Visit note: submarine cable inspection contractor

The customer inspects buried power cables for grid owners. They build their own field equipment and want a tethered, all-electric underwater vehicle for their small unmanned boats, twelve a year. Their own fitters will assemble and repair it.

What it must do:
- Work at 300 m in sea water, IP68. Pressure parts are proved at 1.5 times working pressure.
- Hold over the cable in a 0.5 m/s current from any side, at full depth, and control all six motions while the arm works.
- Lift 9 kg under water with the arm stretched 0.5 m from its shoulder, and grip loose debris.
- Carry two fluxgate probes (110 mm across, 300 mm long, 3.3 kg each) ahead of the bow, at least 600 mm apart.
- Carry three cameras, five lamps, two imaging sonars, a laser spectrometer, a positioning transponder and a locator beacon.
- Leave 30 kg, weighed in water, for a customer's payload.

What it must fit:
- The boat gives 800 V DC at 25 A, 20 kW in all, and one optical fibre. Both come down an aramid-strengthened umbilical 17 mm across.
- The vehicle is hoisted by that umbilical, often in a swell: count on twice its weight. The davit is rated for 350 kg.
- Weight in air should be 265 kg without trim weights.
- The boat's bay takes 2.4 m length, 1.15 m width and 1.2 m height, with the arm folded and the probes on. The umbilical may leave through the open top.

Money: they want to build it for under €100,000 each, without instruments and umbilical. Nobody wants to pay for tooling that twelve vehicles a year can't repay.

They are open on how it is made and who makes it.

## Design

**What the sea and the davit ask**

300 m is 30 bar, so I prove at 45. The davit's limit and the swell give 350 × 9.81 × 2 = 6.9 kN through the umbilical. For the current I take a side area of 1.3 m² and a drag coefficient of 1.2: half of 1025 × 1.2 × 1.3 × 0.5² is 200 N. Half the drag of 300 m of umbilical adds about 390 N. I need 590 N in the worst direction.

A faired hull would cut the smaller of those two drags, but it needs moulds and hides everything that a fitter wants to reach. I choose an open frame: foam on top, heavy housings on the floor, two side plates. Weight low and lift high keep it upright. Plates, deck and floor are 20 mm HDPE, routed. It doesn't corrode, it is slightly lighter than water, and it needs no tooling.

**Eight thrusters**

Four level units stand at 40° to the bow. Two vertical units amidships would control depth and roll, but not pitch. With 9 kg at the claw, 1.49 m ahead of the middle, the pitching moment is 88 × 1.49 = 132 N m. So I use four vertical units, in pairs 990 mm apart; each pair answers with 133 N. They lean 25°, which sends their jets out through the side plates and not straight down into the silt.

Each propeller is 196 mm across in a 200 mm duct and takes 8 N m at 1900 rpm, 1.6 kW, for an estimated 450 N. In the weakest level direction one diagonal pair does most of the work: 2 × 450 × sin 80° = 890 N. In a 72 mm pod, a direct-drive motor for 8 N m would be about four times as long as a geared one. A 60 mm frameless motor with a 4:1 planetary stage needs 2 N m at 7600 rpm. Its 1.7 kW is 2.1 N m, so there is hardly any reserve: a bench run must show losses under 6%, or the propeller needs less pitch.

A dry pod would put 30 bar across the shaft seals. I fill the pods with oil, and two spring-loaded compensators keep it 0.3 bar above the sea, so ordinary lip seals will do. Nose, housing and cap are turned 6061, hard anodised. Ninety-six ducts and as many propellers a year don't repay a mould, so they are printed in PA12 powder. Nylon creeps under a nut, so each propeller sits on a 316 hub that is clamped steel on steel.

**Three pressure housings from one tube**

One large housing would need thick ends, and one leak would lose everything. I use three: distribution, power and electronics. All are cut from 177.8 × 152.4 mm tube in 6061 and share one cap blank. At 45 bar the hoop stress where the caps go in is 2 × 4.5 × 88.9² / (88.9² − 77²) = 36 MPa, far below 6061-T6's yield of 240 MPa. The three tubes weigh 13 kg; in stainless they would weigh 39, and more foam would have to carry them. The weight target settles that.

Two 9 kW converters feed the thrusters at 300 V. They lie on round-backed aluminium racks jacked against the tube wall, so their heat goes straight to the sea. Shaft power is 8 × 1.6 = 12.8 kW. At 80% overall that draws 16 kW, and about 1 kW goes to arm, lamps and instruments.

**The arm, and getting its load into plastic**

Slew, shoulder and elbow use one joint: a 98 mm can with a frameless motor, brake and 160:1 strain wave reducer. One size for three axes means one set of jigs and spares. The claw's middle is 205 + 348 = 553 mm from the shoulder, so the load needs 88 × 0.553 = 49 N m. The reducer allows 75 N m on average and 123 at peaks, which leaves 26 N m for the arm's own weight in water. At 75 N m and 70% efficiency the motor gives 0.67 of its 0.8 N m. The brake holds 1 × 160 = 160 N m.

The wrist needs 10 N m; its motor gives 4.5 × 45/17 = 11.9. The jaw's rod works through the hollow wrist shaft, so the wrist turns endlessly without a slip ring. The sea pushes on the claw's 30 mm neck with 2.1 kN, and an angular contact bearing takes it. With 1500 N on the rod, each finger tip grips with at least 750 × 18/149 = 90 N before friction.

At peak torque and full stretch the claw pushes 123/0.553 = 222 N, 736 mm ahead of the bow beam: about 160 N m of twist. A folded arm can push harder, so I keep the stresses here low. HDPE can't take that at a few close screws. An aluminium base plate therefore stands on steel sleeves through the floor, on a 63.5 × 31.75 mm beam. A 300 mm shoe at each end spreads the twist over screws 210 mm apart in the side plate.

**Hoisting, floating, trimming**

The umbilical's aramid is cast in a resin cone. Below it, two crossed pivots let the termination follow the pull. Four posts lead the load through the float to a 127 × 19 mm lifting beam in titanium grade 5, whose ends lie 10 mm deep in the side plates. There the pressure is 3430/(127 × 10) = 2.7 MPa on average, against HDPE's yield of about 25; the bending beam loads the inner edge more, which I must work out before the proof lift. Screws alone would drag at their holes.

The float is closed-cell foam, four slabs bonded into two blocks. The titanium beam is 7.8 kg lighter than a steel one, so four openings take 7.8/(1.025 − 0.25) = 10 litres out of the foam. They lie over windows in the deck and hold no water. Two steel bars under the stern balance arm and booms. Each weighs 19.5 kg and displaces 2.4 litres, so removing both frees 34 kg in water.

The probes ride on aluminium tubes ahead of the bow, 767 mm apart, since magnetic steel there would disturb them.

**Leads and assembly**

Nearly every device has its own lead, with connectors keyed by voltage. Most sensor leads run in combs under the deck; the arm's leads go down a bow stanchion, and three of them on up the upper arm, with slack loops at the joints. Oil hoses run from the compensators to the pods, the long ones in clips.

The floor is built first, with bow beam, base plate and housings; then the arm goes on. The deck comes down complete with lifting beam and level thrusters. Lifting head, float and vertical thrusters follow, then each side plate with its boom and probe, and last the harness. In service, a board stack comes out with its lid.

**Check against the brief**

- 300 m, IP68: to be tested at 45 bar.
- Holding in 0.5 m/s: to be tested. I have 890 N against 590, but some propellers then run in reverse and give less. If the main pair itself reverses, each must still give 590/(2 × sin 80°) = 300 N, or the propellers must change.
- Six motions: met by the layout; lifting 9 kg takes 133 + 88/2 = 177 N upward from the fore vertical pair. Its propellers then run in reverse and give less than their 2 × 450 × cos 25° = 816 N ahead, but 177 N is only 22% of that.
- 9 kg at 0.5 m: reach met at 553 mm; the lift, with the arm's own weight, and the grip on debris are to be tested.
- Probes at least 600 mm apart: met, 767 mm. With the upper arm upright and turned inboard, the elbow's motor is only about 0.14 m from the port probe's axis, so surveys run with the arm still and its field calibrated out. That field must first be measured at the probe; if it is out of range, the booms must grow. Lowered straight ahead, the elbow would strike that probe, so the arm's software must keep it turned inboard there.
- Instruments: met, all have places and leads.
- 30 kg payload: 34 kg by the sum, if the vehicle floats with the bars on. That is to be weighed in water; if it sinks, the float's pockets must shrink. The payload must sit near the stern, where the bars were, or the bow drops.
- 20 kW: 17 kW at the vehicle by the sum. At 25 A that allows the umbilical 3000/25² = 4.8 ohm, out and back, to be checked with its maker's data.
- 265 kg: to be weighed; I estimate 261 kg without trim weights. With a lifting beam in 316 it would be 271: titanium takes off 17.4 × (1 − 4.43/8) = 7.8 kg, and the 10 litres of foam that it spares weigh 2.5. With 4 kg to spare on an estimate, the first vehicle must go on the scales before I call this met.
- Davit, 350 kg: to be weighed as the vehicle leaves the water. I estimate 300 kg with trim weights, but the flooded pockets in the float's aft block hold up to 28 kg of water until they drain. That makes 328 kg at first, only just within the limit. A payload in place of the bars may weigh 350 − 261 − 28 = 61 kg in air.
- Hoisting at twice the weight: to be tested. If the side plates alone hung on the lifting beam, it would see 3430 × 405 / 6170 = 225 MPa at its middle hole, above the 205 MPa minimum yield of annealed 316. The tie rods to the floor take a share at a shorter lever, but I won't hang a vehicle over fitters on that: the beam is titanium grade 5, with 828 MPa yield. It bends 1.7 times as far as steel, so a proof lift must show that this is enough and that its ends stay seated in the side plates.
- Bay: met, 2167 × 1006 × 1047 mm over probes, the cable ties on the booms and termination, in 2400 × 1150 × 1200.
- €100,000: not costed; prices for bought parts and machining must be added up before release. Routed plates, printed ducts, one housing tube and one arm joint serve it.

I can't release the vehicle until the titanium beam has passed its proof lift.

design.py (build123d, millimetres) builds the pieces and their assembly, and ends with product, the parts list, where each made piece names the folder of its shop programs. Its other words: bodies: what moves as one, the first standing still; joins: how the copies of a body hold; joints: a tree, each at 0 in the pose drawn; stops: copies that meet at the end of a range; loops: pins that close a linkage; couples: gears, screws, belts and cables; cables: drawn only; order: each copy with the way it comes from, and how far; show: about six seconds of the product at work; carries: the load of its use; yearly: how many are made in a year; spec: the ratings, loads, sizes and flows of such a product; drives: what moves each axis; tools: tool points with their payload; balances: it walks, flies, swims or balances; tolerances: datums, sizes and fits that matter, by piece. Part 1 of 5:

FILE: design.py
"""Tethered cable-inspection ROV, 300 m. X points to the bow, Y to port, Z up."""
import math
from collections import defaultdict
from functools import cache

from build123d import *


# ---------------------------------------------------------------- frame
LENGTH, WIDTH, HEIGHT = 1584, 940, 710
PLATE = 20                                  # side plates, deck, floor, boom brackets
HALF, INSIDE = LENGTH / 2, WIDTH / 2 - PLATE
FLOOR_Z, DECK_Z = 52, 480                   # undersides
FLOOR_TOP, DECK_TOP = FLOOR_Z + PLATE, DECK_Z + PLATE
SIDE_TOP, HUMP_TOP, HUMP_HALF, EDGE_R = 637, 705, 170, 4
SLOT_Z, SLOT_PITCH, SLOT_SIZE = 565, 218, (142, 50)
ARCH_Z, ARCH_R = 482, 118
WINDOW = [(-615, 78, 30), (650, 78, 120), (650, 400, 60), (605, 490, 0), (385, 490, 0), (368, 452, 12), (-368, 452, 12),
          (-385, 490, 0), (-605, 490, 0), (-628, 450, 20), (-688, 390, 30), (-688, 148, 30)]
DECK_SCREW_X = (-708, -658, -350, -175, 0, 175, 350, 640, 725)
FLOOR_SCREW_X = (-708, -575, -350, -175, 0, 175, 350, 575, 755)
BARREL_Y, BARREL_D = 435, 12                # cross dowels
FLOOR_X, FLOOR_RIM = (-750, 790), 418
FLAT_BAR, BEAM_T = 12.7, 19.05              # bow plate and lifting plate; lifting beam
BOW_X, BOW_BEAM = 758, (63.5, 31.75)        # the beam under the bow strip
TENON, MORTISE_DEPTH, MORTISE_H, MORTISE_R = 10, 11, 19.5, 8     # each end of the lifting beam lies in a blind mortise of a side plate
SHOE_L, SHOE_SCREW_X = 300, (505, 610, 715)    # a shoe at each end of the bow beam leads the arm's moment into the side plate
STANCHION_D, STANCHION_Y, TIE_ROD = 14.287, 138, (-45, 165)
STANCHION_L, TIE_ROD_L = DECK_Z - FLOOR_TOP - FLAT_BAR, DECK_Z - FLOOR_TOP - BEAM_T
BALLAST, BALLAST_X, BALLAST_Y, BALLAST_PITCH = (76.2, 720, 44.45), (-718, -575), -75, 560    # trim weights balance arm and booms; they come off for a payload
DECK_NOTCH = (700, 120)

# ---------------------------------------------------------------- float
FLOAT_HALF, FLOAT_BOW, FLOAT_STERN, PLAN_R = 445, 804, -780, 3000
FLOAT_SEAM, FLOAT_LAYER = 228, 600          # between fore and aft block; between lower and upper slab
CROWN_DROP, CROWN_EDGE_R = 32, 22
NOSE_Z, NOSE_RUN, NOSE_R = 688, 400, 70
NOTCH_X, NOTCH_HALF, NOTCH_R = 590, 110, 85
RAMP_X, RAMP_L, RAMP_SLOPE, RAMP_R = 440, 175, 14, 10
STERN_NOTCH = (-745, 55)
SCALLOP_R, HATCH, HATCH_R = 118, 150, 25
WELL_Y, WELL_X, WELL_D = 330, 338, 114
FLOAT_WINDOW_AT, FLOAT_WINDOW = (140, 270), (72, 180, 20)   # four openings over the deck's windows trim the foam to the titanium beam
FLOAT_BOLTS = [(252, 0), (424, 0), (-460, 0)] + [(x, s * y) for x, y in ((660, 388), (672, 245), (50, 127), (-50, 207), (-680, 388)) for s in (-1, 1)]
FLOAT_SEAT_Z, FLOAT_RECESS_D, POCKET_TOP = 659, 24, 655

# ---------------------------------------------------------------- thrusters: Z runs from the propeller to the end cap
LIFT_X, LIFT_Y, LIFT_Z, LIFT_LEAN = 495, 317, 570, 25       # vertical units
DRIVE_FORE, DRIVE_AFT, DRIVE_Z, DRIVE_ANGLE = (373, 270), (-545, 255), 225, 40    # horizontal units
POD_D, POD_FRONT, POD_REAR, POD_END = 72, 93, 253, 266
GEAR_Z, GEAR_D, GEAR_RATIO = (115, 145), 40, 4
STATOR_D, ROTOR_D, ROTOR_SEAT, PLATE_D = 60, 32, 12, 62     # frameless motors
POD_STATOR, POD_PLATE_Z = (162, 207), 211
NOSE_SCREW_Z, CAP_SCREW_Z, SADDLE_HOLES, SADDLE_FACE = 99, 247, (124, 148), 51
CONE = ((44, 10), (POD_D, 62))
NOSE_RING_Z, CAP_RING_Z, POD_SEAL_BORE, SEAL_WEB = 108, 235, 63, (17, 24)
STRUT_Z, STRUT_SLANT, STRUT_D, STRUT_THREAD = 55, 15, 14, 9
DUCT_BORE, DUCT_END, PROP_D, PROP_HUB = 200, 45, 196, (-38, 6)
DRIVE_DUCT, LIFT_DUCT = (240, 220, 83, 90), (224, 210, 76, 80)      # across the lip and the tail; length of a strut, which ends inside the ring, and of its screw
INSERT_FLANGE, INSERT_FLATS = (36, -4), 19                  # the propeller's steel hub
RESERVOIR_AT = (-280, 110)
BLADE = [(14, 34, 9), (45, 62, 6), (72, 84, 4.5), (100, 92, 3)]   # radius, chord, thickness
BLADE_PITCH, BLADES, GUARD_SPOKES, GUARD_PCD, GUARD_T = 170, 4, 8, 210, 6
SHEET, SHEET_R, LEG_T, LEG_R = 6.35, 10, 7.94, 12           # bent brackets: thickness and inside radius

# ---------------------------------------------------------------- pressure housings
TUBE_D, TUBE_BORE, CAP_BORE, CAP_FLANGE, CAP_SPIGOT, CAP_PCD = 177.8, 152.4, 154, 12, 20, 166
POWER_L, UPRIGHT_L = 400, 170
POWER_AT, CRADLE_Y, CRADLE_SPAN = (170, 112), 150, 122
ELECTRONICS_X, JUNCTION_X = -30, 420
POWER_PORTS, LID_PORTS = [(6, 108, 0)], [(10, 118, 0), (4, 48, 45)]     # count, pitch circle, first angle
BOARD_D, BOARD_T, STACK_PCD, SPACER_L = 140, 1.6, 84, 40
RACK_W, RACK_L, RACK_T, JACK_Y, JACK_L = 101.6, 359, 25, 168, 120

# ---------------------------------------------------------------- lifting gear
POST_AT, POST_D, LIFT_PLATE_Z, LIFT_PLATE = 50, 19.05, 678, 140
FORK_Z = LIFT_PLATE_Z + FLAT_BAR
FORK_H, RING_H, CAGE_H = 72, 24, 60          # up to the lower pivot, on to the upper one, and on to the flange
RING_D, RING_BORE, LUG_D, LUG_BORE, LUG_FLAT, LUG_R, GIMBAL_PIN_D, GIMBAL_SWING = 108, 90, 86, 60, 41.5, 17, 14, 30.3
GRIP_FLANGE, GRIP_PCD, GRIP_TURN, GRIP_NECK, GRIP_H = (148, 14), 126, 45, (32, 160), 200

# ---------------------------------------------------------------- arm
ARM_AT, ARM_AZIMUTH, SHOULDER_RISE = (941, 240, 225), -42, 68
UPPER_ARM, UPPER_LEAN, FOREARM_DIP = 205, 3, 39
JOINT_D, JOINT_L, JOINT_BORE, JOINT_REAR = 98, 132, 85, 123
HUB_D, HUB_L, HUB_PCD, PILOT_D, PILOT_PLAY = 50, 28, 32, 16, 0.12       # the dowels place the link, so the pilot has play
REDUCER_Z, REDUCER_PCD, ARM_RATIO = (22, 59), 74, 160       # a flat size 25 unit (CSD-25-2UH), 85 x 37
JOINT_BEARING_Z, JOINT_STATOR, JOINT_PLATE_Z, JOINT_BOARD_Z, JOINT_BOARD_D = 62, (71, 87), 89, 116, 66
LINK_HOLES, JOINT_PORT_Z = (66, 86), 107                    # on the housing's side
LINK_MID = sum(LINK_HOLES) / 2
SHOULDER_FACE, CHEEK_T, YOKE_T, YOKE_R = 28, 14, 16, 45
LINK_Z, LINK_HALF, LINK_FOOT = (6, 35), 38, (64, 30, 96)
LINK_COVER_D, LINK_COVER_T, LINK_COVER_PCD = 85, 1.9, 76
FOREARM_D, ROOT_END, TUBE_END, WRIST_END, WRIST_REAR = 80, 82, 196, 242, 178
MODULE, PINION_TEETH, WHEEL_TEETH, WHEEL_Z = 0.8, 17, 45, (167, 177)
PINION_X, MOTOR_FACE, MOTOR_WALL = MODULE * (PINION_TEETH + WHEEL_TEETH) / 2, 156, 7
THRUST_Z, GLAND_Z, GLAND_D = 207, 219, 56                   # the wrist's front bearing and the gland of its seals
PIVOT, JAW_STROKE, FINGER_T, CLAW_TIP = (18, 280), 12, 18, 429
JAW_PIN_Z, RING_Z, ROD_STOP = PIVOT[1] - JAW_STROKE / 2, 348, 206
ARM_CAMERA, SADDLE_Z = (82, 176), (120, 144)                # off the forearm's axis; its window along it

# ---------------------------------------------------------------- sensors and booms
LAMP_D, LAMP_STAND, LAMP_HOLES, CLAMP_W = 60, 42, 28, 25
PROBE_D, PROBE_STAND, PROBE_HOLES = 110, 67, 45
BOW_BRACKET_Z, STACK_X, STACK_PITCH, SONAR_X = (527, 539), 797, 78, 822
POST_LAMP, DECK_LAMP, MULTIBEAM_AT, SPECTROMETER_X = (715, 358), (745, -292), (740, -300), 665      # multibeam sonar and spectrometer
PAN_X, TILT_Z = 650, 362
BOOM_Z, BOOM_X, BOOM_D, BOOM_WALL = 440, (845, 1320), 34.925, 3.175
BOOM_BOLTS, TANG_X, BRACE_X = [(678, 434), (708, 434), (750, 250)], 875, 1008
PROBE_X, PROBE_Z, PROBE_CLAMP_X, PROBE_PLATE_X, PROBE_PLATE_T = 1075, 409, (1135, 1275), (1105, 1205), 12

# ---------------------------------------------------------------- holes, profiles and sketches
PITCH = {2: 0.4, 2.5: 0.45, 3: 0.5, 4: 0.7, 5: 0.8, 6: 1, 8: 1.25, 10: 1.5, 12: 1.75}
CLEAR = {2: 2.4, 2.5: 2.9, 3: 3.4, 4: 4.5, 5: 5.5, 6: 6.6, 8: 9, 10: 11}
UP, DOWN, FORE, AFT, PORT, STARBOARD = (0, 0, 1), (0, 0, -1), (1, 0, 0), (-1, 0, 0), (0, 1, 0), (0, -1, 0)
SINK = 0.3                                  # a countersunk head lies this far under the face
K5, M5, F7, N7 = 0.005, 0.01, 0.03, -0.01       # ball bearings' journals and seats
RELIEF = 1.5                                # a bore is this much wider where screw holes break into it, so that the O-ring passes them untouched
ROTARY_SEAL, SEAL_GAP = (7.5, 3.2), 0.4     # groove of an energised PTFE rotary seal (ISO 7425-2): over the shaft's diameter, and wide; play of the bore beside it


def sin(degrees):
    return math.sin(math.radians(degrees))


def cos(degrees):
    return math.cos(math.radians(degrees))


def frame(at, z=UP, x=None):
    return Plane(origin=at, x_dir=x, z_dir=z).location


def circle(count, pcd, z, first=0):
    return [(pcd / 2 * cos(first + 360 * k / count), pcd / 2 * sin(first + 360 * k / count), z) for k in range(count)]


def around(count, d, z, first=0):
    """Mouth and direction of radial holes in a cylinder."""
    return [(p, (-2 * p[0] / d, -2 * p[1] / d, 0)) for p in circle(count, d, z, first)]


def plain(at, along, d, depth, **more):
    """A drilled hole; more: blind, ream, seat (a counterbore's diameter and depth), sink (a countersink's diameter)."""
    return dict(at=tuple(at), along=tuple(along), d=d, depth=depth, **more)


def clear(at, along, m, depth, **more):
    return plain(at, along, CLEAR[m], depth, **more)


def sunk(at, along, m, depth):
    return clear(at, along, m, depth, sink=round(2.24 * m + 2 * SINK, 2))


def tapped(at, along, m, depth, blind=True, pitch=None):
    return plain(at, along, m, depth, blind=blind, pitch=pitch or PITCH[m])


def dowel_seat(at, along, depth):
    """A 6 mm dowel is pressed down to the floor of this hole."""
    return plain(at, along, 5.97, depth, ream=True, blind=True)


def dowel_hole(at, along, depth, blind=False):
    return plain(at, along, 6.03, depth, ream=True, blind=blind)


def pilot(hole):
    """Diameter and full depth of the drill for a hole."""
    if "pitch" not in hole:
        return hole["d"], hole["depth"]
    return round(hole["d"] - hole["pitch"] + 0.001, 2 if hole["d"] <= 3 else 1), hole["depth"] + 2.5 * hole["pitch"] * hole["blind"]


def drill(holes):
    """Cuts holes into the part that is being built; a blind one ends in the drill's point."""
    tools = []
    for h in holes:
        (core, deep), r, lead = pilot(h), h["d"] / 2, 0.5
        mouth = [(r, -lead)]
        if "sink" in h:
            mouth = [(h["sink"] / 2, -lead), (h["sink"] / 2, 0), (r, h["sink"] / 2 - r)]
        if "seat" in h:
            mouth = [(h["seat"][0] / 2, -lead), (h["seat"][0] / 2, h["seat"][1]), (r, h["seat"][1])]
        end = [(core / 2, h["depth"]), (core / 2, deep)] if deep > h["depth"] else []
        points = [(0, -lead), *mouth, (r, h["depth"]), *end, (0, deep + 0.3 * core * h.get("blind", False))]
        tools.append(frame(h["at"], h["along"]) * Solid.revolve(Face(Wire.make_polygon([(a, 0, b) for a, b in points])), 360, Axis.Z))
    with Locations(Location()):
        add(tools, mode=Mode.SUBTRACT)


def corners(profile):
    """Radius and z round a turned profile, which is given as (diameter, z) or (diameter, z, chamfer)."""
    points, out = [Vector(p[0] / 2, p[1]) for p in profile], []
    for k, (p, given) in enumerate(zip(points, profile)):
        ways = [(q - p).normalized() * given[2] for q in (points[k - 1], points[(k + 1) % len(points)])] if len(given) > 2 else [Vector()]
        out += [(round((p + w).X, 4), round((p + w).Y, 4)) for w in ways]
    return out


def turned(profile, mode=Mode.ADD):
    with BuildSketch(Plane.XZ) as section:
        Polygon(*corners(profile), align=None)
    revolve(section.sketch, Axis.Z, mode=mode)


def ring(outer, bore, z0, z1):
    return [(bore, z0), (outer, z0), (outer, z1), (bore, z1)]


def groove(d, bore, z, cord=2):
    """An O-ring's groove in a spigot, toward +z, for a squeeze of a fifth."""
    floor, width = bore - 1.6 * cord, cord + 0.6
    return [(d, z - width / 2), (floor, z - width / 2), (floor, z + width / 2), (d, z + width / 2)]


def seal_grooves(shaft, starts):
    """Grooves for rotary seals in a bore, toward -z."""
    bore, floor, width = shaft + SEAL_GAP, shaft + ROTARY_SEAL[0], ROTARY_SEAL[1]
    return [p for z in reversed(starts) for p in ((bore, z + width), (floor, z + width), (floor, z), (bore, z))]


def shape(points, plane=Plane.XY):
    """A face through points (u, v) or (u, v, corner radius)."""
    with BuildSketch() as s:
        Polygon(*[p[:2] for p in points], align=None)
        for p in points:
            if len(p) > 2 and p[2]:
                fillet(s.vertices().sort_by_distance((p[0], p[1], 0))[0], p[2])
    return plane * s.sketch.faces()[0]


def box(x0, x1, y0, y1, r=0):
    return [(x0, y0, r), (x1, y0, r), (x1, y1, r), (x0, y1, r)]


def both(half):
    """An outline from its half on the +y side."""
    return half + [(p[0], -p[1], *p[2:]) for p in reversed(half)]


def prism(points, z0, z1, mode=Mode.ADD):
    extrude(shape(points, Plane.XY.offset(z0)), z1 - z0, dir=UP, mode=mode)


def rod(at, along, d, length, mode=Mode.ADD):
    with Locations(frame(at, along)):
        Cylinder(d / 2, length, align=(Align.CENTER, Align.CENTER, Align.MIN), mode=mode)


def flange(edge, outline, t, r):
    """Folds a flange up from an edge of a sheet that lies on z = 0; the sheet is on the edge's left."""
    a, b = Vector(edge[0]), Vector(edge[1])
    along = (b - a).normalized()
    out = along.cross(Vector(UP))
    axis = Axis(a + Vector(0, 0, t + r), -along)
    revolve(Face(Wire.make_polygon([a, b, b + (0, 0, t), a + (0, 0, t)])), axis, 90)
    extrude(shape(outline, Plane(axis.position + out * r, x_dir=along, z_dir=out)), t, dir=out)


def lathe_piece(profile, holes=()):
    with BuildPart() as p:
        turned(profile)
        if holes:
            drill(holes)
    return p.part


def moved(holes, place):
    """Holes of one piece, seen from the piece that it stands on."""
    return [dict(h, at=tuple(point(place, h["at"])), along=tuple(way(place, h["along"]))) for h in holes]


def point(place, p):
    return (place * Location(Vector(p))).position


def way(place, v):
    return point(place, v) - place.position


def bar(size, holes):
    with BuildPart() as p:
        Box(*size, align=(Align.CENTER, Align.CENTER, Align.MIN))
        drill(holes)
    return p.part


# ================================================================ thruster
CONE_AT = (CONE[0][0] + (CONE[1][0] - CONE[0][0]) * (STRUT_Z - CONE[0][1]) / (CONE[1][1] - CONE[0][1])) / 2
STRUTS = [(Vector(p), Vector(-v[0] * cos(STRUT_SLANT), -v[1] * cos(STRUT_SLANT), -sin(STRUT_SLANT))) for p, v in around(4, 2 * CONE_AT, STRUT_Z, 45)]
NOSE_LAND, CAP_LAND = 59.95 + RELIEF, POD_SEAL_BORE - 0.05 + RELIEF
NOSE_END = GEAR_Z[0] - 0.4                  # the nose seats on its shoulder only
NOSE = [(28, 10, 0.5), (*CONE[0], 1), CONE[1], (POD_D, POD_FRONT, 0.4), (NOSE_LAND, POD_FRONT), (NOSE_LAND, 102.5, 0.4), (59.95, 102.5), *groove(59.95, 60, NOSE_RING_Z), (59.95, NOSE_END, 1),
        (32 + N7, NOSE_END, 0.5), (32 + N7, 34), (28, 34, 0.5), (28, SEAL_WEB[1]), (18, SEAL_WEB[1]), (18, SEAL_WEB[0]), (28, SEAL_WEB[0])]
# Both shaft seals back onto one web. The room between them is filled with oil through this port, so it holds no air and follows the sea's pressure
BARRIER_PORT = tapped((25, 0, sum(SEAL_WEB) / 2), AFT, 4, 8)
NOSE_HOLES = ([tapped(p, v, 4, 8.8) for p, v in around(3, NOSE_LAND, NOSE_SCREW_Z, 60)] + [tapped(p, -v, 5, 10.5) for p, v in STRUTS]
              + [BARRIER_PORT, plain(BARRIER_PORT["at"], AFT, 2.5, 17)])
POD = [(60 + RELIEF, POD_FRONT, 0.5), (POD_D, POD_FRONT, 0.4), (POD_D, POD_REAR, 1), (POD_SEAL_BORE + RELIEF, POD_REAR, 0.5), (POD_SEAL_BORE + RELIEF, 243), (POD_SEAL_BORE, 240.5),
       (POD_SEAL_BORE, POD_PLATE_Z + 10.5), (PLATE_D, POD_PLATE_Z + 9.5), (PLATE_D, POD_PLATE_Z), (STATOR_D, POD_PLATE_Z, 0.4), (STATOR_D, POD_STATOR[0]), (52, POD_STATOR[0]), (52, 157),
       (22 + N7, 157), (22 + N7, GEAR_Z[1], 0.4), (GEAR_D, GEAR_Z[1]), (GEAR_D, GEAR_Z[0], 0.5), (60, GEAR_Z[0]), (60, 105), (60 + RELIEF, 103)]
POD_SCREWS = [sunk(p, v, 4, 7) for z in (NOSE_SCREW_Z, CAP_SCREW_Z) for p, v in around(3, POD_D, z, 60)]
POD_HOLES = POD_SCREWS + [tapped((POD_D / 2, 0, z), AFT, 6, 10.5) for z in SADDLE_HOLES]
POD_CAP = [(54, POD_PLATE_Z + 11, 0.4), (POD_SEAL_BORE - 0.05, POD_PLATE_Z + 11, 1), *groove(POD_SEAL_BORE - 0.05, POD_SEAL_BORE, CAP_RING_Z), (POD_SEAL_BORE - 0.05, 243.5), (CAP_LAND, 243.5, 0.4),
           (CAP_LAND, POD_REAR), (POD_D, POD_REAR, 1), (POD_D, POD_END, 5), (0, POD_END), (0, 241), (54, 241)]
POD_CAP_HOLES = [tapped(p, v, 4, 9.8) for p, v in around(3, CAP_LAND, CAP_SCREW_Z, 60)]
POD_CAP_PORTS = [tapped(circle(1, pcd, POD_END, angle)[0], DOWN, m, 25, False, pitch) for pcd, angle, m, pitch in ((24, 0, 16, 1.5), (38, 120, 10, 1), (38, 240, 10, 1))]    # lead, oil hose, bleed
PLATE_SEAT = 8.3                            # a rotor's rear bearing floats in this seat, which closes to H7 or G7 as the plate is pressed in
BEARING_PLATE = [(22 + F7, 0, 0.4), (PLATE_D + 0.09, 0, 0.5), (PLATE_D + 0.09, 11, 0.4), (16, 11), (16, PLATE_SEAT), (22 + F7, PLATE_SEAT)]
PLATE_SCREWS = circle(2, 38, 11)
POD_EARTH = frame((13, -18, 11), UP, AFT)
BEARING_PLATE_HOLES = [tapped(p, DOWN, 3, 11, False) for p in PLATE_SCREWS] + [plain(p, DOWN, 6, 11) for p in circle(2, 47, 11, 90)] + [tapped(POD_EARTH.position, DOWN, 4, 11, False)]
PROP_THREAD = (-54, PROP_HUB[0] + 4)
PROP_SHAFT = [(0, PROP_THREAD[0]), (10, PROP_THREAD[0], 1), (10, PROP_THREAD[1] - 3), (7.8, PROP_THREAD[1] - 3), (7.8, PROP_THREAD[1]), (11.95, PROP_THREAD[1], 0.5), (11.95, PROP_HUB[1]),
              (14.4, PROP_HUB[1]), (15 + M5, PROP_HUB[1] + 1.2), (15 + M5, 43), (19, 43, 0.4), (19, 106, 0.4), (15 + M5, 106), (15 + M5, 116, 0.4), (11.97, 116), (11.97, 128, 0.5), (0, 128)]
FLAT = 0.7                                  # depth of the flats that gears and brake discs turn by
PROP_SHAFT_FLATS, POD_SHAFT_FLATS = [(116.5, 130)], [(130, 143)]
DRIVE_PIN_Z = 1
PROP_SHAFT_HOLES = [plain((6, 0, DRIVE_PIN_Z), AFT, 3.98, 12, ream=True)]
# The nut clamps this hub on the shaft's shoulder, steel on steel; the pin drives its slot, and its hexagon and flange drive the propeller
INSERT = [(12, PROP_HUB[0]), (23, PROP_HUB[0]), (23, INSERT_FLANGE[1]), INSERT_FLANGE, (INSERT_FLANGE[0], PROP_HUB[1], 0.4), (12, PROP_HUB[1])]
PIN_SLOT, PIN_SLOT_Z, PROP_WASHER_T = box(-25, 25, -2.05, 2.05), DRIVE_PIN_Z - 2.3, 2.5


def hexagon(flats):
    return [p[:2] for p in circle(6, flats / cos(30), 0)]


def rotor_shaft(z0, z1, z2, z3):
    return [(0, z0), (8 + K5, z0, 0.5), (8 + K5, z1), (ROTOR_SEAT, z1, 0.4), (ROTOR_SEAT, z2, 0.4), (8 + K5, z2), (8 + K5, z3, 0.5), (0, z3)]


def flatted_shaft(profile, d, flats, holes=()):
    with BuildPart() as p:
        add(lathe_piece(profile, holes))
        for z0, z1 in flats:
            prism(box(-d, d, d / 2 - FLAT, d), z0, z1, Mode.SUBTRACT)
    return p.part


POD_SHAFT = rotor_shaft(133, GEAR_Z[1] + 7, POD_PLATE_Z + 1, POD_PLATE_Z + 9)
SADDLE_DRILLING = [clear((SADDLE_FACE, 0, z), AFT, 6, 17) for z in SADDLE_HOLES]
GUARD_SCREWS = [plain(p, UP, 3.3, GUARD_T) for p in circle(4, GUARD_PCD, -DUCT_END - GUARD_T, 45)]


def make_pod_nose():
    return lathe_piece(NOSE, NOSE_HOLES)


def make_pod_housing():
    return lathe_piece(POD, POD_HOLES)


def make_pod_cap():
    return lathe_piece(POD_CAP, POD_CAP_HOLES + POD_CAP_PORTS)


def make_bearing_plate():
    return lathe_piece(BEARING_PLATE, BEARING_PLATE_HOLES)


def make_propeller_shaft():
    return flatted_shaft(PROP_SHAFT, 12, PROP_SHAFT_FLATS, PROP_SHAFT_HOLES)


def make_pod_rotor_shaft():
    return flatted_shaft(POD_SHAFT, 8, POD_SHAFT_FLATS)


def make_pod_saddle():
    with BuildPart() as p:
        prism([(26, -22), (SADDLE_FACE, -22, 3), (SADDLE_FACE, 22, 3), (26, 22)], SADDLE_HOLES[0] - 10, SADDLE_HOLES[1] + 10)
        rod((0, 0, 0), UP, POD_D, POD_END, Mode.SUBTRACT)
        prism(box(0, 30, -30, 30), 0, POD_END, Mode.SUBTRACT)
        drill(SADDLE_DRILLING)
    return p.part


def duct_screws(length):
    grip = length - STRUT_THREAD
    return [plain(p + v * (grip + 25), -v, 5.6, grip + 28, seat=(9.5, 25)) for p, v in STRUTS]


def duct(lip, tail, strut, screw):
    """A Kort nozzle on four slanted struts and a hub that seats on the nose's cone."""
    r, mouth = DUCT_BORE / 2, lip / 2 - 4
    with BuildPart() as p:
        with BuildSketch(Plane.XZ):
            with BuildLine():
                Polyline((lip / 2, DUCT_END - 4), (tail / 2, -DUCT_END), (r, -DUCT_END), (r, 10))
                flare = TangentArc((r, 10), (mouth - 3.5, DUCT_END - 2), tangent=(0, 1))
                ThreePointArc(flare @ 1, (mouth + 0.5, DUCT_END), (lip / 2, DUCT_END - 4))
            make_face()
        revolve(axis=Axis.Z)
        for at, out in STRUTS:
            rod(at + out * 2, out, STRUT_D, strut - 2)
        turned([(0, 45), (74, 45), (81, 62), (81, 66), (0, 66)])
        turned([(0, CONE[0][1]), *CONE, (POD_D + 0.4, CONE[1][1]), (POD_D + 0.4, POD_FRONT), (0, POD_FRONT)], Mode.SUBTRACT)
        drill(duct_screws(screw))
    return p.part


def make_drive_duct():
    with BuildPart() as p:
        add(duct(*DRIVE_DUCT))
        drill([plain(q, UP, 2.3, 12) for q in circle(4, GUARD_PCD, -DUCT_END, 45)])
    return p.part


def make_lift_duct():
    return duct(*LIFT_DUCT)


def guard_outline():
    with BuildSketch() as s:
        Circle(DRIVE_DUCT[1] / 2)
        Circle(DUCT_BORE / 2, mode=Mode.SUBTRACT)
        Circle(25)
        with PolarLocations(62, GUARD_SPOKES):
            Rectangle(82, 5)
        Circle(14, mode=Mode.SUBTRACT)
    return s.sketch


def make_guard():
    with BuildPart() as p:
        extrude(Pos(0, 0, -DUCT_END) * guard_outline(), GUARD_T, dir=DOWN)
        drill(GUARD_SCREWS)
    return p.part


@cache
def make_propeller():
    middle = sum(PROP_HUB) / 2
    with BuildPart() as blade:
        for r, chord, thick in BLADE:
            with BuildSketch(Plane((r, 0, middle), x_dir=PORT, z_dir=FORE)):
                SlotOverall(chord, thick, rotation=math.degrees(math.atan(BLADE_PITCH / (2 * math.pi * max(r, 22)))))
        loft()
        Cylinder(PROP_D / 2, 200, mode=Mode.INTERSECT)
    with BuildPart() as p:
        turned([(0, PROP_HUB[0]), (38, PROP_HUB[0], 3), (44, middle), (44, PROP_HUB[1], 1), (0, PROP_HUB[1])])
        with PolarLocations(0, BLADES):
            add(blade.part)
        prism(hexagon(INSERT_FLATS + 0.2), *PROP_HUB, Mode.SUBTRACT)
        rod((0, 0, INSERT_FLANGE[1]), UP, INSERT_FLANGE[0] + 0.2, 20, Mode.SUBTRACT)
    return p.part


def make_propeller_hub():
    with BuildPart() as p:
        turned(INSERT)
        with BuildSketch(Plane.XY.offset(PROP_HUB[0])):
            Circle(INSERT_FLANGE[0])
            Polygon(*hexagon(INSERT_FLATS), align=None, mode=Mode.SUBTRACT)
        extrude(amount=INSERT_FLANGE[1] - PROP_HUB[0], mode=Mode.SUBTRACT)
        prism(PIN_SLOT, PIN_SLOT_Z, PROP_HUB[1], Mode.SUBTRACT)
    return p.part


def make_propeller_left():
    with BuildPart() as p:
        add(make_propeller())
        mirror(about=Plane.XZ, mode=Mode.REPLACE)
    return p.part


# The leg of a horizontal unit lies in its own XY: X along the pod, Y up from the pod's axis.
BEND, LEG_BEND = SHEET + SHEET_R, LEG_T + LEG_R
LEG_TOP = DECK_Z - DRIVE_Z - LEG_BEND
LEG_WEB = [(-30, -30, 8), (30, -30, 8), (30, 60), (50, LEG_TOP - 60), (50, LEG_TOP), (-50, LEG_TOP), (-50, LEG_TOP - 60), (-30, 60)]
LEG_WINDOW = [(-12, 105, 8), (12, 105, 8), (22, LEG_TOP - 48, 8), (-22, LEG_TOP - 48, 8)]
LEG_FOLDS = [(((50, LEG_TOP), (-50, LEG_TOP)), [(0, 0), (100, 0), (100, 63, 8), (0, 63, 8)])]
LEG_SCREWS = [clear((x, 0, LEG_T), DOWN, 6, LEG_T) for x in (-12, 12)]
LEG_BOLTS = [clear((x, LEG_TOP + LEG_R, LEG_BEND + z), PORT, 6, LEG_T) for x in (-34, 34) for z in (26, 50)]
ANODE_HOLE = tapped((0, 68, LEG_T), DOWN, 6, LEG_T, False)
LEG_HOLES = LEG_SCREWS + LEG_BOLTS + [ANODE_HOLE]
# The hanger of a vertical unit lies under the deck: X toward the pod, Z down.
HANGER_L, HANGER_HALF = 125, 22
HANGER_WEB = box(-HANGER_L - BEND, -BEND, -HANGER_HALF, HANGER_HALF)
# Its cheeks and its end wall reach past their bends and meet edge to edge. Both corners are TIG welded right through, so the cheeks bear the thrust
CORNER_REACH, CHEEK_H, END_WALL_H = SHEET_R - 0.2, 36, 45
CHEEK = [(0, 0), (HANGER_L + CORNER_REACH, 0), (HANGER_L + CORNER_REACH, CHEEK_H), (HANGER_L - 35, CHEEK_H), (0, 22, 6)]
END_WALL = [(HANGER_HALF + y, z) for z, y in both([(0, HANGER_HALF + CORNER_REACH), (CHEEK_H, HANGER_HALF + CORNER_REACH), (END_WALL_H, HANGER_HALF)])]
HANGER_FOLDS = [(((-BEND, -HANGER_HALF), (-BEND, HANGER_HALF)), END_WALL),
                (((-HANGER_L - BEND, -HANGER_HALF), (-BEND, -HANGER_HALF)), CHEEK),
                (((-BEND, HANGER_HALF), (-HANGER_L - BEND, HANGER_HALF)), [(HANGER_L - c[0], *c[1:]) for c in reversed(CHEEK)])]
HANGER_MID = sum(SADDLE_HOLES) / 2
HANGER_BOLTS = [clear((x, y, SHEET), DOWN, 6, SHEET) for x in (-128, -85) for y in (-12, 12)]


def hanger_screws(hand):
    return [clear((-SHEET, hand * (z - HANGER_MID) * sin(LIFT_LEAN), DECK_Z - LIFT_Z + z * cos(LIFT_LEAN)), FORE, 6, SHEET) for z in SADDLE_HOLES]


def bent(web, folds, holes, window=None, t=SHEET, r=SHEET_R):
    with BuildPart() as p:
        prism(web, 0, t)
        if window:
            prism(window, 0, t, Mode.SUBTRACT)
        for edge, outline in folds:
            flange(edge, outline, t, r)
        drill(holes)
    return p.part


def make_thruster_leg():
    return bent(LEG_WEB, LEG_FOLDS, LEG_HOLES, LEG_WINDOW, LEG_T, LEG_R)


def make_thruster_hanger():
    return bent(HANGER_WEB, HANGER_FOLDS, HANGER_BOLTS + hanger_screws(1))


def make_thruster_hanger_left():
    with BuildPart() as p:
        add(make_thruster_hanger())
        mirror(about=Plane.XZ, mode=Mode.REPLACE)
    return p.part


CORNERS = [(1, -1), (1, 1), (-1, -1), (-1, 1)]              # fore or aft, starboard or port
LIFT_UNITS = [frame((f * LIFT_X, s * LIFT_Y, LIFT_Z), (0, s * sin(LIFT_LEAN), -cos(LIFT_LEAN)), (-f, 0, 0)) for f, s in CORNERS]
DRIVE_UNITS = [frame((x, s * y, DRIVE_Z), (cos(DRIVE_ANGLE), -f * s * sin(DRIVE_ANGLE), 0), (-f * sin(DRIVE_ANGLE), -s * cos(DRIVE_ANGLE), 0))
               for f, s in CORNERS for x, y in [DRIVE_FORE if f > 0 else DRIVE_AFT]]
HANGERS = [frame((f * (LIFT_X - SADDLE_FACE), s * (LIFT_Y + HANGER_MID * sin(LIFT_LEAN)), DECK_Z), DOWN, (f, 0, 0)) for f, s in CORNERS]
LEGS = [frame(point(u, (SADDLE_FACE, 0, HANGER_MID)), way(u, FORE), Vector(UP).cross(way(u, FORE))) for u in DRIVE_UNITS]


# ================================================================ pressure housings
def housing_tube(length):
    return [(CAP_BORE, 0, 1), (TUBE_D, 0, 1), (TUBE_D, length, 1), (CAP_BORE, length, 1), (CAP_BORE, length - 22), (TUBE_BORE, length - 22), (TUBE_BORE, 22), (CAP_BORE, 22)]


def tube_holes(length):
    return [tapped(p, v, 5, 11) for z, v in ((0, UP), (length, DOWN)) for p in circle(6, CAP_PCD, z, 30)]


def pinch_holes(d):
    """For the bolt across the slit of a collar: from its head's side and from its nut's."""
    return [clear((d / 2 + 16, 13 * s, CLAMP_W / 2), (0, -s, 0), 5, 9.5) for s in (1, -1)]


def ports(rings):
    return [tapped(p, DOWN, 16, CAP_FLANGE + CAP_SPIGOT, False, 1.5) for count, pcd, first in rings for p in circle(count, pcd, CAP_FLANGE, first)]


CAP_RINGS, CAP_CORD = (-14, -6), 2.5        # two radial O-rings; the spigot fits H8/f7
CAP = [(0, -CAP_SPIGOT), (CAP_BORE - 0.06, -CAP_SPIGOT, 1), *[p for z in CAP_RINGS for p in groove(CAP_BORE - 0.06, CAP_BORE, z, CAP_CORD)], (CAP_BORE - 0.06, 0),
       (TUBE_D, 0, 0.5), (TUBE_D, CAP_FLANGE, 0.5), (0, CAP_FLANGE)]
CAP_SCREWS = [clear(p, DOWN, 5, CAP_FLANGE, seat=(9.5, 5.5)) for p in circle(6, CAP_PCD, CAP_FLANGE, 30)]
JACKING_TAPS = [tapped(p, DOWN, 5, CAP_FLANGE, False) for p in circle(2, CAP_PCD, CAP_FLANGE, 54)]     # two of the cap's own screws lift it off
OIL_PORT = tapped((-22, 0, CAP_FLANGE), DOWN, 10, CAP_FLANGE + CAP_SPIGOT, False, 1)      # the power housing is filled to nine tenths with insulating oil
VENT_PORT = dict(OIL_PORT, at=(0, 0, CAP_FLANGE))       # open while a lid goes on or off; the vacuum test is made through it
CAP_ANODE = tapped((12, 0, CAP_FLANGE), DOWN, 6, 12)
# Earth studs inside the caps: Z points into the housing, X to the lug's barrel
LID_EARTH, POWER_EARTH = frame((-38, 20, -CAP_SPIGOT), DOWN, STARBOARD), frame((12, -14, -CAP_SPIGOT), DOWN, FORE)
POWER_CAP_HOLES = CAP_SCREWS + JACKING_TAPS + ports(POWER_PORTS) + [OIL_PORT, CAP_ANODE, tapped(POWER_EARTH.position, UP, 4, 8)]
STACK_POSTS = circle(4, STACK_PCD, -CAP_SPIGOT)
LID_HOLES = CAP_SCREWS + JACKING_TAPS + ports(LID_PORTS) + [tapped(p, UP, 4, 11) for p in STACK_POSTS] + [VENT_PORT, tapped(LID_EARTH.position, UP, 4, 8)]
BASE_HOLES = CAP_SCREWS + JACKING_TAPS + [CAP_ANODE] + [tapped(p, DOWN, 8, 16) for p in circle(4, 110, CAP_FLANGE, 45)]
# Two racks face each other in the power tube. Nuts on two studs jack their round backs against its wall, which takes their weight and gives their heat to the sea.
# A rack's face is its z = 0, and its Y runs from its own cap into the tube.
RACK_FACE = TUBE_BORE / 2 - RACK_T
CONVERTERS = [("Thruster converter", (0, -80), (100, 230, 38)), ("Auxiliary converter", (-20, -152), (60, 62, 30)), ("Bus hub", (31, -152), (36, 62, 20))]     # place; width, length, height


def converter_screws(width, length, height):
    return [clear((s * (width / 2 - 8), y, height), DOWN, 4, height, seat=(9, height - 6)) for s, y in ((1, 8), (-1, 8), (1, length - 8), (-1, length - 8))[::1 if length > 100 else 3]]


RACK_HOLES = ([tapped((0, JACK_Y, 0), DOWN, 8, 14), clear((0, -JACK_Y, 0), DOWN, 8, 10, blind=True)]
              + [tapped((x + h["at"][0], y + h["at"][1], 0), DOWN, 4, 7.5) for _, (x, y), size in CONVERTERS for h in converter_screws(*size)])
UMBILICAL_PORTS, ETHERNET_PORTS = (4, 5, 6), (1, 2, 8, 9, 12, 13)       # their 800 V leads or Ethernet pairs pass through the upper board to the deck under it
LINK_SOCKET, ATTITUDE_SOCKET, LEAK_SOCKET = (35, 14), (0, 20), (56, -14)        # under the boards
UMBILICAL_WAYS, ETHERNET_WAYS = ([ports(LID_PORTS)[k]["at"][:2] for k in numbers] for numbers in (UMBILICAL_PORTS, ETHERNET_PORTS))
BOARD_WAY_D, BESIDE_WAY, JACK_H = 7, -11, 10        # an Ethernet device's 24 V socket stands beside the way
CRADLE_STAND, CRADLE_FOOT = POWER_AT[1] - FLOOR_TOP, 30
CRADLE_WALL, CRADLE_LOW = 12, 4             # the collar's outside is set low, so that it is thickest under the tube
# A set screw under each cradle stands in a blind hole of the tube, and keeps the housing from sliding athwartships
CRADLE_TAP = tapped((-TUBE_D / 2 - CRADLE_WALL - CRADLE_LOW, 0, CLAMP_W / 2), FORE, 8, CRADLE_WALL + CRADLE_LOW + 1, False)
POWER_TUBE_HOLES = tube_holes(POWER_L) + [plain((-TUBE_D / 2, 0, POWER_L / 2 + s * CRADLE_Y), FORE, 8.5, 4, blind=True) for s in (-1, 1)]
CRADLE_HOLES = pinch_holes(TUBE_D) + [CRADLE_TAP] + [clear((CRADLE_FOOT - CRADLE_STAND, y, CLAMP_W / 2), AFT, 8, CRADLE_FOOT) for y in (-CRADLE_SPAN, CRADLE_SPAN)]


def make_power_tube():
    return lathe_piece(housing_tube(POWER_L), POWER_TUBE_HOLES)


def make_upright_tube():
    return lathe_piece(housing_tube(UPRIGHT_L), tube_holes(UPRIGHT_L))


def make_power_cap():
    return lathe_piece(CAP, POWER_CAP_HOLES)


def make_connector_lid():
    return lathe_piece(CAP, LID_HOLES)


def make_housing_base():
    return lathe_piece(CAP, BASE_HOLES)


def make_converter_rack():
    with BuildPart() as p:
        rod((0, -RACK_L / 2, RACK_FACE), PORT, TUBE_BORE, RACK_L)
        prism(box(-RACK_W / 2, RACK_W / 2, -RACK_L, RACK_L), -TUBE_BORE, 0, Mode.INTERSECT)
        drill(RACK_HOLES)
    return p.part


def make_cradle():
    """A slit collar on two feet; X points up, to the slit."""
    outer, low = TUBE_D / 2 + CRADLE_WALL, CRADLE_LOW
    with BuildPart() as p:
        with BuildSketch() as s:
            with Locations((-low, 0)):
                Circle(outer)
            add(shape(box(-CRADLE_STAND, CRADLE_FOOT - CRADLE_STAND, -CRADLE_SPAN - 14, CRADLE_SPAN + 14, 5)))
            add(shape(box(0, TUBE_D / 2 + 23, -13, 13, 3)))
            fillet([v for v in s.vertices() if abs(math.hypot(v.X + low, v.Y) - outer) < 0.01], 4)
            Circle(TUBE_D / 2, mode=Mode.SUBTRACT)
            add(shape(box(0, TUBE_D, -3.5, 3.5)), mode=Mode.SUBTRACT)
        extrude(amount=CLAMP_W)
        drill(CRADLE_HOLES)
    return p.part


def board(d, holes, hole_d):
    with BuildPart() as p:
        with BuildSketch():
            Circle(d / 2)
            with Locations(*[h[:2] for h in holes]):
                Circle(hole_d / 2, mode=Mode.SUBTRACT)
        extrude(amount=BOARD_T)
    return p.part


def upper_board(ways):
    with BuildPart() as p:
        add(board(BOARD_D, STACK_POSTS, 4.3))
        drill([plain((x, y, BOARD_T), DOWN, BOARD_WAY_D, BOARD_T) for x, y in ways])
    return p.part


def make_control_board():
    return upper_board(ETHERNET_WAYS)


def make_distribution_board():
    return upper_board(UMBILICAL_WAYS)


def make_joint_board():
    return board(JOINT_BOARD_D, PLATE_SCREWS, 3.2)


# ================================================================ lifting gear
POSTS = [(f * POST_AT, s * POST_AT) for f, s in CORNERS]
POST_L = LIFT_PLATE_Z - DECK_Z                  # the posts pass through the deck and stand on the beam
LIFT_BEAM = (127, 2 * (INSIDE + TENON), BEAM_T)     # it bears the deck, and the side plates hang on its ends
BEAM_ENDS, BEACON_SCREWS, CABLE_WAYS = [(f * 48, s * 405) for f, s in CORNERS], [(f * 24, s * WELL_Y) for f, s in CORNERS], [(0, y) for y in (-WELL_Y, 0, WELL_Y)]
BEAM_POST_SCREWS = [clear((x, y, 0), UP, 10, BEAM_T) for x, y in POSTS]
BEAM_BEACON_SCREWS = [clear((x, y, 0), UP, 6, BEAM_T) for x, y in BEACON_SCREWS]
BEAM_ROD_SCREWS = [sunk((TIE_ROD[0], s * TIE_ROD[1], BEAM_T), DOWN, 8, BEAM_T) for s in (-1, 1)]
LIFT_BEAM_HOLES = (BEAM_POST_SCREWS + BEAM_BEACON_SCREWS + BEAM_ROD_SCREWS + [tapped((x, y, BEAM_T), DOWN, 8, BEAM_T, False) for x, y in BEAM_ENDS]
                   + [plain((x, y, 0), UP, 25, BEAM_T, sink=28) for x, y in CABLE_WAYS])
PLATE_POST_SCREWS = [clear((x, y, FLAT_BAR), DOWN, 10, FLAT_BAR) for x, y in POSTS]
FORK_FOOT = 12
FORK_SCREWS = [clear((f * 45, s * 21, FORK_FOOT), DOWN, 8, FORK_FOOT) for f, s in CORNERS]
LIFT_PLATE_HOLES = PLATE_POST_SCREWS + [tapped((*h["at"][:2], FLAT_BAR), DOWN, 8, FLAT_BAR, False) for h in FORK_SCREWS] + [plain((0, 0, FLAT_BAR), DOWN, 25, FLAT_BAR, sink=28)]
# The gimbal lines the termination up with the umbilical: the ring rocks about Y on the fork, and the cage about X in the ring. Ring and cage have their lower pivot at z = 0.
FORK = [(LUG_BORE, 0, 0.5), (124, 0, 0.5), (124, FORK_FOOT), (LUG_D, 46), (LUG_D, FORK_H + LUG_R - 1), (LUG_BORE, FORK_H + LUG_R - 1)]
CAGE_NECK = CAGE_H - GRIP_FLANGE[1]
CAGE = [(LUG_BORE, 1 - LUG_R), (LUG_D, 1 - LUG_R), (LUG_D, CAGE_NECK), (GRIP_FLANGE[0], CAGE_NECK, 3), (GRIP_FLANGE[0], CAGE_H, 0.5), (LUG_BORE, CAGE_H, 0.5)]
CAGE_TAPS = [tapped(p, DOWN, 8, GRIP_FLANGE[1], False) for p in circle(6, GRIP_PCD, CAGE_H, GRIP_TURN)]
RING_FLAT = LUG_FLAT + 0.2
GIMBAL_RING = ring(RING_D, 2 * RING_FLAT - 1, 1 - LUG_R, RING_H + LUG_R - 1)
FORK_FLATS, CAGE_FLATS = (FORK_H - 24, FORK_H + 40), (-40, 24)
FORK_PIVOTS, CAGE_PIVOTS = ([plain(p, v, GIMBAL_PIN_D, 13, ream=True) for p, v in around(2, 2 * LUG_FLAT, z, first)] for z, first in ((FORK_H, 90), (0, 0)))
RING_PIVOTS = [plain(p, v, GIMBAL_PIN_D + 2, 13, ream=True) for z, first in ((0, 90), (RING_H, 0)) for p, v in around(2, RING_D, z, first)]
CIRCLIP_Z = RING_D / 2 - 28.3
GIMBAL_PIN = [(0, -3), (22, -3, 1), (22, -0.2), (GIMBAL_PIN_D + 0.04, -0.2), (GIMBAL_PIN_D + 0.04, CIRCLIP_Z), (13.4, CIRCLIP_Z), (13.4, CIRCLIP_Z + 1.1), (GIMBAL_PIN_D + 0.04, CIRCLIP_Z + 1.1),
              (GIMBAL_PIN_D + 0.04, CIRCLIP_Z + 3, 0.6), (0, CIRCLIP_Z + 3)]       # groove to DIN 471
FLANGE = [(46, 0, 1), (GRIP_FLANGE[0], 0, 0.5), (*GRIP_FLANGE, 1), (46, GRIP_FLANGE[1], 0.5)]
FLANGE_SCREWS = [clear(p, DOWN, 8, GRIP_FLANGE[1], seat=(14, 6)) for p in circle(6, GRIP_PCD, GRIP_FLANGE[1])]
SOCKET = ((34, -8), (18, 48))               # the umbilical's aramid is fanned out in this cone and cast in resin
GRIP = [SOCKET[0], (56, -8, 0.5), (56, 0, 0.5), (46.08, 0), (46.08, 14), (45, 15), (45, 102), (GRIP_NECK[0], 116), (*GRIP_NECK, 1), (18, GRIP_NECK[1], 1), SOCKET[1]]
GRIP_HOLES = [tapped((0, -22.5, z), PORT, 8, 15, False) for z in (50, 68, 86)]      # they vent the resin, and are then plugged
FLARE = [(27, GRIP_H), (23, GRIP_H - 9), (20, GRIP_H - 19), (18, GRIP_H - 34)]      # the umbilical leaves over about R150
BELL_MOUTH = [(GRIP_NECK[0] + 0.1, 140, 0.5), (37, 140), (44, 145), (44, 155), (33, GRIP_H, 1), *FLARE, (18, GRIP_NECK[1]), (GRIP_NECK[0] + 0.1, GRIP_NECK[1])]
BELL_TAP = tapped((0, -22, 150), PORT, 6, 7, False)


def pillar(d, length):
    return [(0, 0), (d, 0, 0.5), (d, length, 0.5), (0, length)]


def pillar_holes(m, length):
    return [tapped((0, 0, 0), UP, m, 2.5 * m), tapped((0, 0, length), DOWN, m, 2.5 * m)]


def make_stanchion():
    return lathe_piece(pillar(STANCHION_D, STANCHION_L), pillar_holes(8, STANCHION_L))


def make_tie_rod():
    return lathe_piece(pillar(STANCHION_D, TIE_ROD_L), pillar_holes(8, TIE_ROD_L))


def make_lifting_post():
    return lathe_piece(pillar(POST_D, POST_L), pillar_holes(10, POST_L))


def make_lifting_beam():
    return bar(LIFT_BEAM, LIFT_BEAM_HOLES)


def make_lifting_plate():
    with BuildPart() as p:
        prism(box(-LIFT_PLATE / 2, LIFT_PLATE / 2, -LIFT_PLATE / 2, LIFT_PLATE / 2, 20), 0, FLAT_BAR)
        drill(LIFT_PLATE_HOLES)
    return p.part


def beside_ear(root, pivot, half):
    """What is milled away round an ear, in (across, z): the ear is 2 x half wide at its root, and round about its pivot."""
    up = math.copysign(1, pivot - root)
    with BuildSketch() as s:
        add(shape(box(-80, 80, *sorted((root, pivot + up * 50)))))
        lean = math.degrees(math.acos(LUG_R / math.hypot(half, pivot - root)) - math.atan(abs(pivot - root) / half))
        add(shape([(side * x, z) for side, order in ((1, 1), (-1, -1)) for x, z in [(half, root), (LUG_R * cos(lean), pivot + up * LUG_R * sin(lean))][::order]]), mode=Mode.SUBTRACT)
        with Locations((0, pivot)):
            Circle(LUG_R, mode=Mode.SUBTRACT)
        fillet([v for v in s.vertices() if abs(abs(v.X) - half) < 0.01], 10)
    return s.sketch.faces()[0]


FORK_EAR, CAGE_EAR, RING_EARS = (FORK_FOOT, FORK_H, 30), (CAGE_NECK - 4, 0, 24), [(1, 0, 26), (RING_H - 1, RING_H, 26)]


def make_lifting_fork():
    with BuildPart() as p:
        turned(FORK)
        extrude(Plane.XZ * beside_ear(*FORK_EAR), 100, both=True, mode=Mode.SUBTRACT)
        for s in (-1, 1):
            prism(box(-30, 30, *sorted((s * LUG_FLAT, s * LUG_D))), *FORK_FLATS, Mode.SUBTRACT)
        drill(FORK_SCREWS + FORK_PIVOTS)
    return p.part


def make_gimbal_ring():
    with BuildPart() as p:
        turned(GIMBAL_RING)
        with BuildSketch() as s:
            Circle(RING_BORE / 2)
            Rectangle(2 * RING_FLAT, 2 * RING_FLAT, mode=Mode.INTERSECT)
            fillet(s.vertices(), 10)
        extrude(amount=100, both=True, mode=Mode.SUBTRACT)
        for plane, ear in zip((Plane.XZ, Plane.YZ), RING_EARS):
            extrude(plane * beside_ear(*ear), 100, both=True, mode=Mode.SUBTRACT)
        drill(RING_PIVOTS)
    return p.part

def make_lifting_cage():
    with BuildPart() as p:
        turned(CAGE)
        extrude(Plane.YZ * beside_ear(*CAGE_EAR), 100, both=True, mode=Mode.SUBTRACT)
        for s in (-1, 1):
            prism(box(*sorted((s * LUG_FLAT, s * LUG_D)), -30, 30), *CAGE_FLATS, Mode.SUBTRACT)
        drill(CAGE_TAPS + CAGE_PIVOTS)
    return p.part


def make_gimbal_pin():
    return lathe_piece(GIMBAL_PIN)


def make_bell_mouth():
    return lathe_piece(BELL_MOUTH, [BELL_TAP])


def make_grip_flange():
    return lathe_piece(FLANGE, FLANGE_SCREWS)


def make_cable_grip():
    return lathe_piece(GRIP, GRIP_HOLES)


# ================================================================ arm: a joint's Z runs from its output face to its rear cover
JOINT_HOUSING = [(JOINT_BORE + RELIEF, 5, 0.5), (JOINT_D, 5, 0.4), (JOINT_D, JOINT_REAR, 0.4), (76, JOINT_REAR, 1), (76, JOINT_PLATE_Z + 11), (PLATE_D, JOINT_PLATE_Z + 11, 0.4), (PLATE_D, JOINT_PLATE_Z),
                 (STATOR_D, JOINT_PLATE_Z, 0.4), (STATOR_D, JOINT_STATOR[0]), (52, JOINT_STATOR[0]), (52, JOINT_BEARING_Z + 7), (22 + N7, JOINT_BEARING_Z + 7, 0.4), (22 + N7, JOINT_BEARING_Z),
                 (18, JOINT_BEARING_Z), (18, REDUCER_Z[1]), (JOINT_BORE, REDUCER_Z[1]), (JOINT_BORE, 15), (JOINT_BORE + RELIEF, 13)]
JOINT_RIM_SCREWS = [clear(p, v, 3, 7) for p, v in around(8, JOINT_D, 10, 22.5)]
PORT_ANGLES = (-100, 140)                   # one takes the lead; the other is plugged after the leak test. The arm is dry inside.
JOINT_PORTS = [dict(tapped(*around(1, JOINT_D, JOINT_PORT_Z, angle)[0], 10, 12, False, 1), seat=(17, 0.8)) for angle in PORT_ANGLES]
ENCODER_WAY = (-35, 0)
JOINT_DOWEL = dowel_seat((JOINT_D / 2, 0, LINK_MID), AFT, 8)       # it places the can in its saddle and carries its torque
JOINT_HOLES = (JOINT_RIM_SCREWS + [tapped(p, UP, 5, 11) for p in circle(6, REDUCER_PCD, REDUCER_Z[1], 30)] + [tapped((JOINT_D / 2, 0, z), AFT, 8, 12) for z in LINK_HOLES]
               + [tapped(p, DOWN, 3, 9.5) for p in circle(4, 86, JOINT_REAR, 20)] + [plain((*ENCODER_WAY, REDUCER_Z[1]), UP, 4, 41), JOINT_DOWEL])
COVER_SPIGOT, COVER_RING_Z, HUB_SEALS = JOINT_BORE - 0.05, 17.5, (3.6, 8.4)
SEAL_COVER = [(HUB_D + SEAL_GAP, 2, 0.3), (JOINT_D, 2, 1), (JOINT_D, 5, 0.4), (COVER_SPIGOT + RELIEF, 5), (COVER_SPIGOT + RELIEF, 12.8, 0.4), (COVER_SPIGOT, 12.8), *groove(COVER_SPIGOT, JOINT_BORE, COVER_RING_Z),
              (COVER_SPIGOT, 21.5, 0.8), (70.04, 21.5, 0.4), (70.04, 13), (HUB_D + SEAL_GAP, 13), *seal_grooves(HUB_D, HUB_SEALS)]
SEAL_COVER_HOLES = [tapped(p, v, 3, 7.3) for p, v in around(8, COVER_SPIGOT + RELIEF, 10, 22.5)]
COVER_FLOOR, REAR_RING_Z, MAGNET_Z = JOINT_L - 6, JOINT_REAR - 3.2, JOINT_BOARD_Z - 6
REAR_COVER = [(70, JOINT_REAR - 7, 0.4), (75.95, JOINT_REAR - 7, 0.8), *groove(75.95, 76, REAR_RING_Z, 1.5), (75.95, JOINT_REAR), (JOINT_D, JOINT_REAR, 0.4), (JOINT_D, JOINT_L, 1.5), (0, JOINT_L),
              (0, COVER_FLOOR), (70, COVER_FLOOR)]
REAR_COVER_SCREWS = [sunk(p, DOWN, 3, JOINT_L - JOINT_REAR) for p in circle(4, 86, JOINT_L, 20)]
HUB = [(0, -3), (PILOT_D - PILOT_PLAY, -3, 0.5), (PILOT_D - PILOT_PLAY, 0), (HUB_D - 1.4, 0), (HUB_D, 2), *groove(HUB_D, HUB_D + 0.05, 25, 1.5), (HUB_D, HUB_L, 0.6), (0, HUB_L)]
# An O-ring in the hub's face and a bonded seal under each screw keep the sea out of its holes, and so off the reducer's steel flange
FACE_GROOVE, BONDED_T = (41.5, 45.7, 1.15), 1        # inside, outside, deep
DOWELS, DOWEL_POSITION = circle(2, HUB_PCD, 0, 90), 0.02        # they carry the torque from reducer to link
HUB_HOLES = [clear(p, UP, 6, HUB_L) for p in circle(6, HUB_PCD, 0)] + [plain(p, UP, 5.97, HUB_L, ream=True) for p in DOWELS]
WAVE_Z = (REDUCER_Z[1] - 12, REDUCER_Z[1] - 2)
JOINT_SHAFT = rotor_shaft(WAVE_Z[0], JOINT_BEARING_Z + 7, JOINT_PLATE_Z + 1, MAGNET_Z)
JOINT_SHAFT_FLATS = [(WAVE_Z[0] - 3, WAVE_Z[1] + 1), (JOINT_PLATE_Z + 12, MAGNET_Z + 3)]


def output_screws(x, z, thick, along):
    """Six screws that pass through a link and the hub into the reducer."""
    return [clear((x + p[0], p[1], z), along, 6, thick, seat=(11, thick - 7.5)) for p in circle(6, HUB_PCD, 0)]


def hub_seat(x, z, along):
    """Blind holes for the hub's dowels."""
    return [dowel_hole((x + p[0], p[1], z), along, 6.5, True) for p in DOWELS]


def hub_pattern(x, z, pilot_side, hole_side):
    """The dowel holes of a hub or link keep a close position to its face and pilot, so that all three go in at once."""
    return {"datums": [[x + PILOT_D / 2 + 2, 0, z], [x + PILOT_D / 2, 0, z + 1.5 * pilot_side]],
            "features": [{"at": [x + p[0], p[1], z + 3 * hole_side], "position": DOWEL_POSITION} for p in DOWELS]}


YOKE_SCREW_X, YOKE_DOWEL_X, PILOT_DEPTH = (-38, -19, 19, 38), (-28.5, 28.5), 4
YOKE_SCREWS = output_screws(0, YOKE_T, YOKE_T, DOWN)
YOKE_HOLES = YOKE_SCREWS + hub_seat(0, 0, UP)
YOKE_DOWELS = [dowel_seat((x, -SHOULDER_FACE, YOKE_T / 2), PORT, 10) for x in YOKE_DOWEL_X]
YOKE_EDGE_HOLES = YOKE_DOWELS + [tapped((x, -SHOULDER_FACE, YOKE_T / 2), PORT, 6, 14.5) for x in YOKE_SCREW_X]
CHEEK_OUTPUT = output_screws(0, -CHEEK_T, CHEEK_T, UP)
CHEEK_SCREWS = [clear((YOKE_T / 2 - SHOULDER_RISE, y, -CHEEK_T), UP, 6, CHEEK_T, seat=(11, 6.5)) for y in YOKE_SCREW_X]
CHEEK_HOLES = CHEEK_OUTPUT + CHEEK_SCREWS + hub_seat(0, 0, DOWN) + [dowel_hole((YOKE_T / 2 - SHOULDER_RISE, y, 0), DOWN, 6.5, True) for y in YOKE_DOWEL_X]
LINK_OUTPUT = output_screws(UPPER_ARM, LINK_Z[0], LINK_Z[1] - LINK_Z[0], UP)
LINK_COVER_SCREWS = [clear(p, UP, 3, LINK_COVER_T) for p in circle(12, LINK_COVER_PCD, -LINK_COVER_T, 15)]
LINK_HEAD_HOLES = LINK_OUTPUT + hub_seat(UPPER_ARM, LINK_Z[1], DOWN) + [tapped((UPPER_ARM + h["at"][0], h["at"][1], LINK_Z[0]), UP, 3, 7.5) for h in LINK_COVER_SCREWS]
LINK_FOOT_SCREWS = [clear((LINK_FOOT[0], 0, z), AFT, 8, 16) for z in LINK_HOLES]
LINK_FOOT_HOLES = LINK_FOOT_SCREWS + [dowel_hole((LINK_FOOT[0], 0, LINK_MID), AFT, 16)]
LINK_ROUND = 6
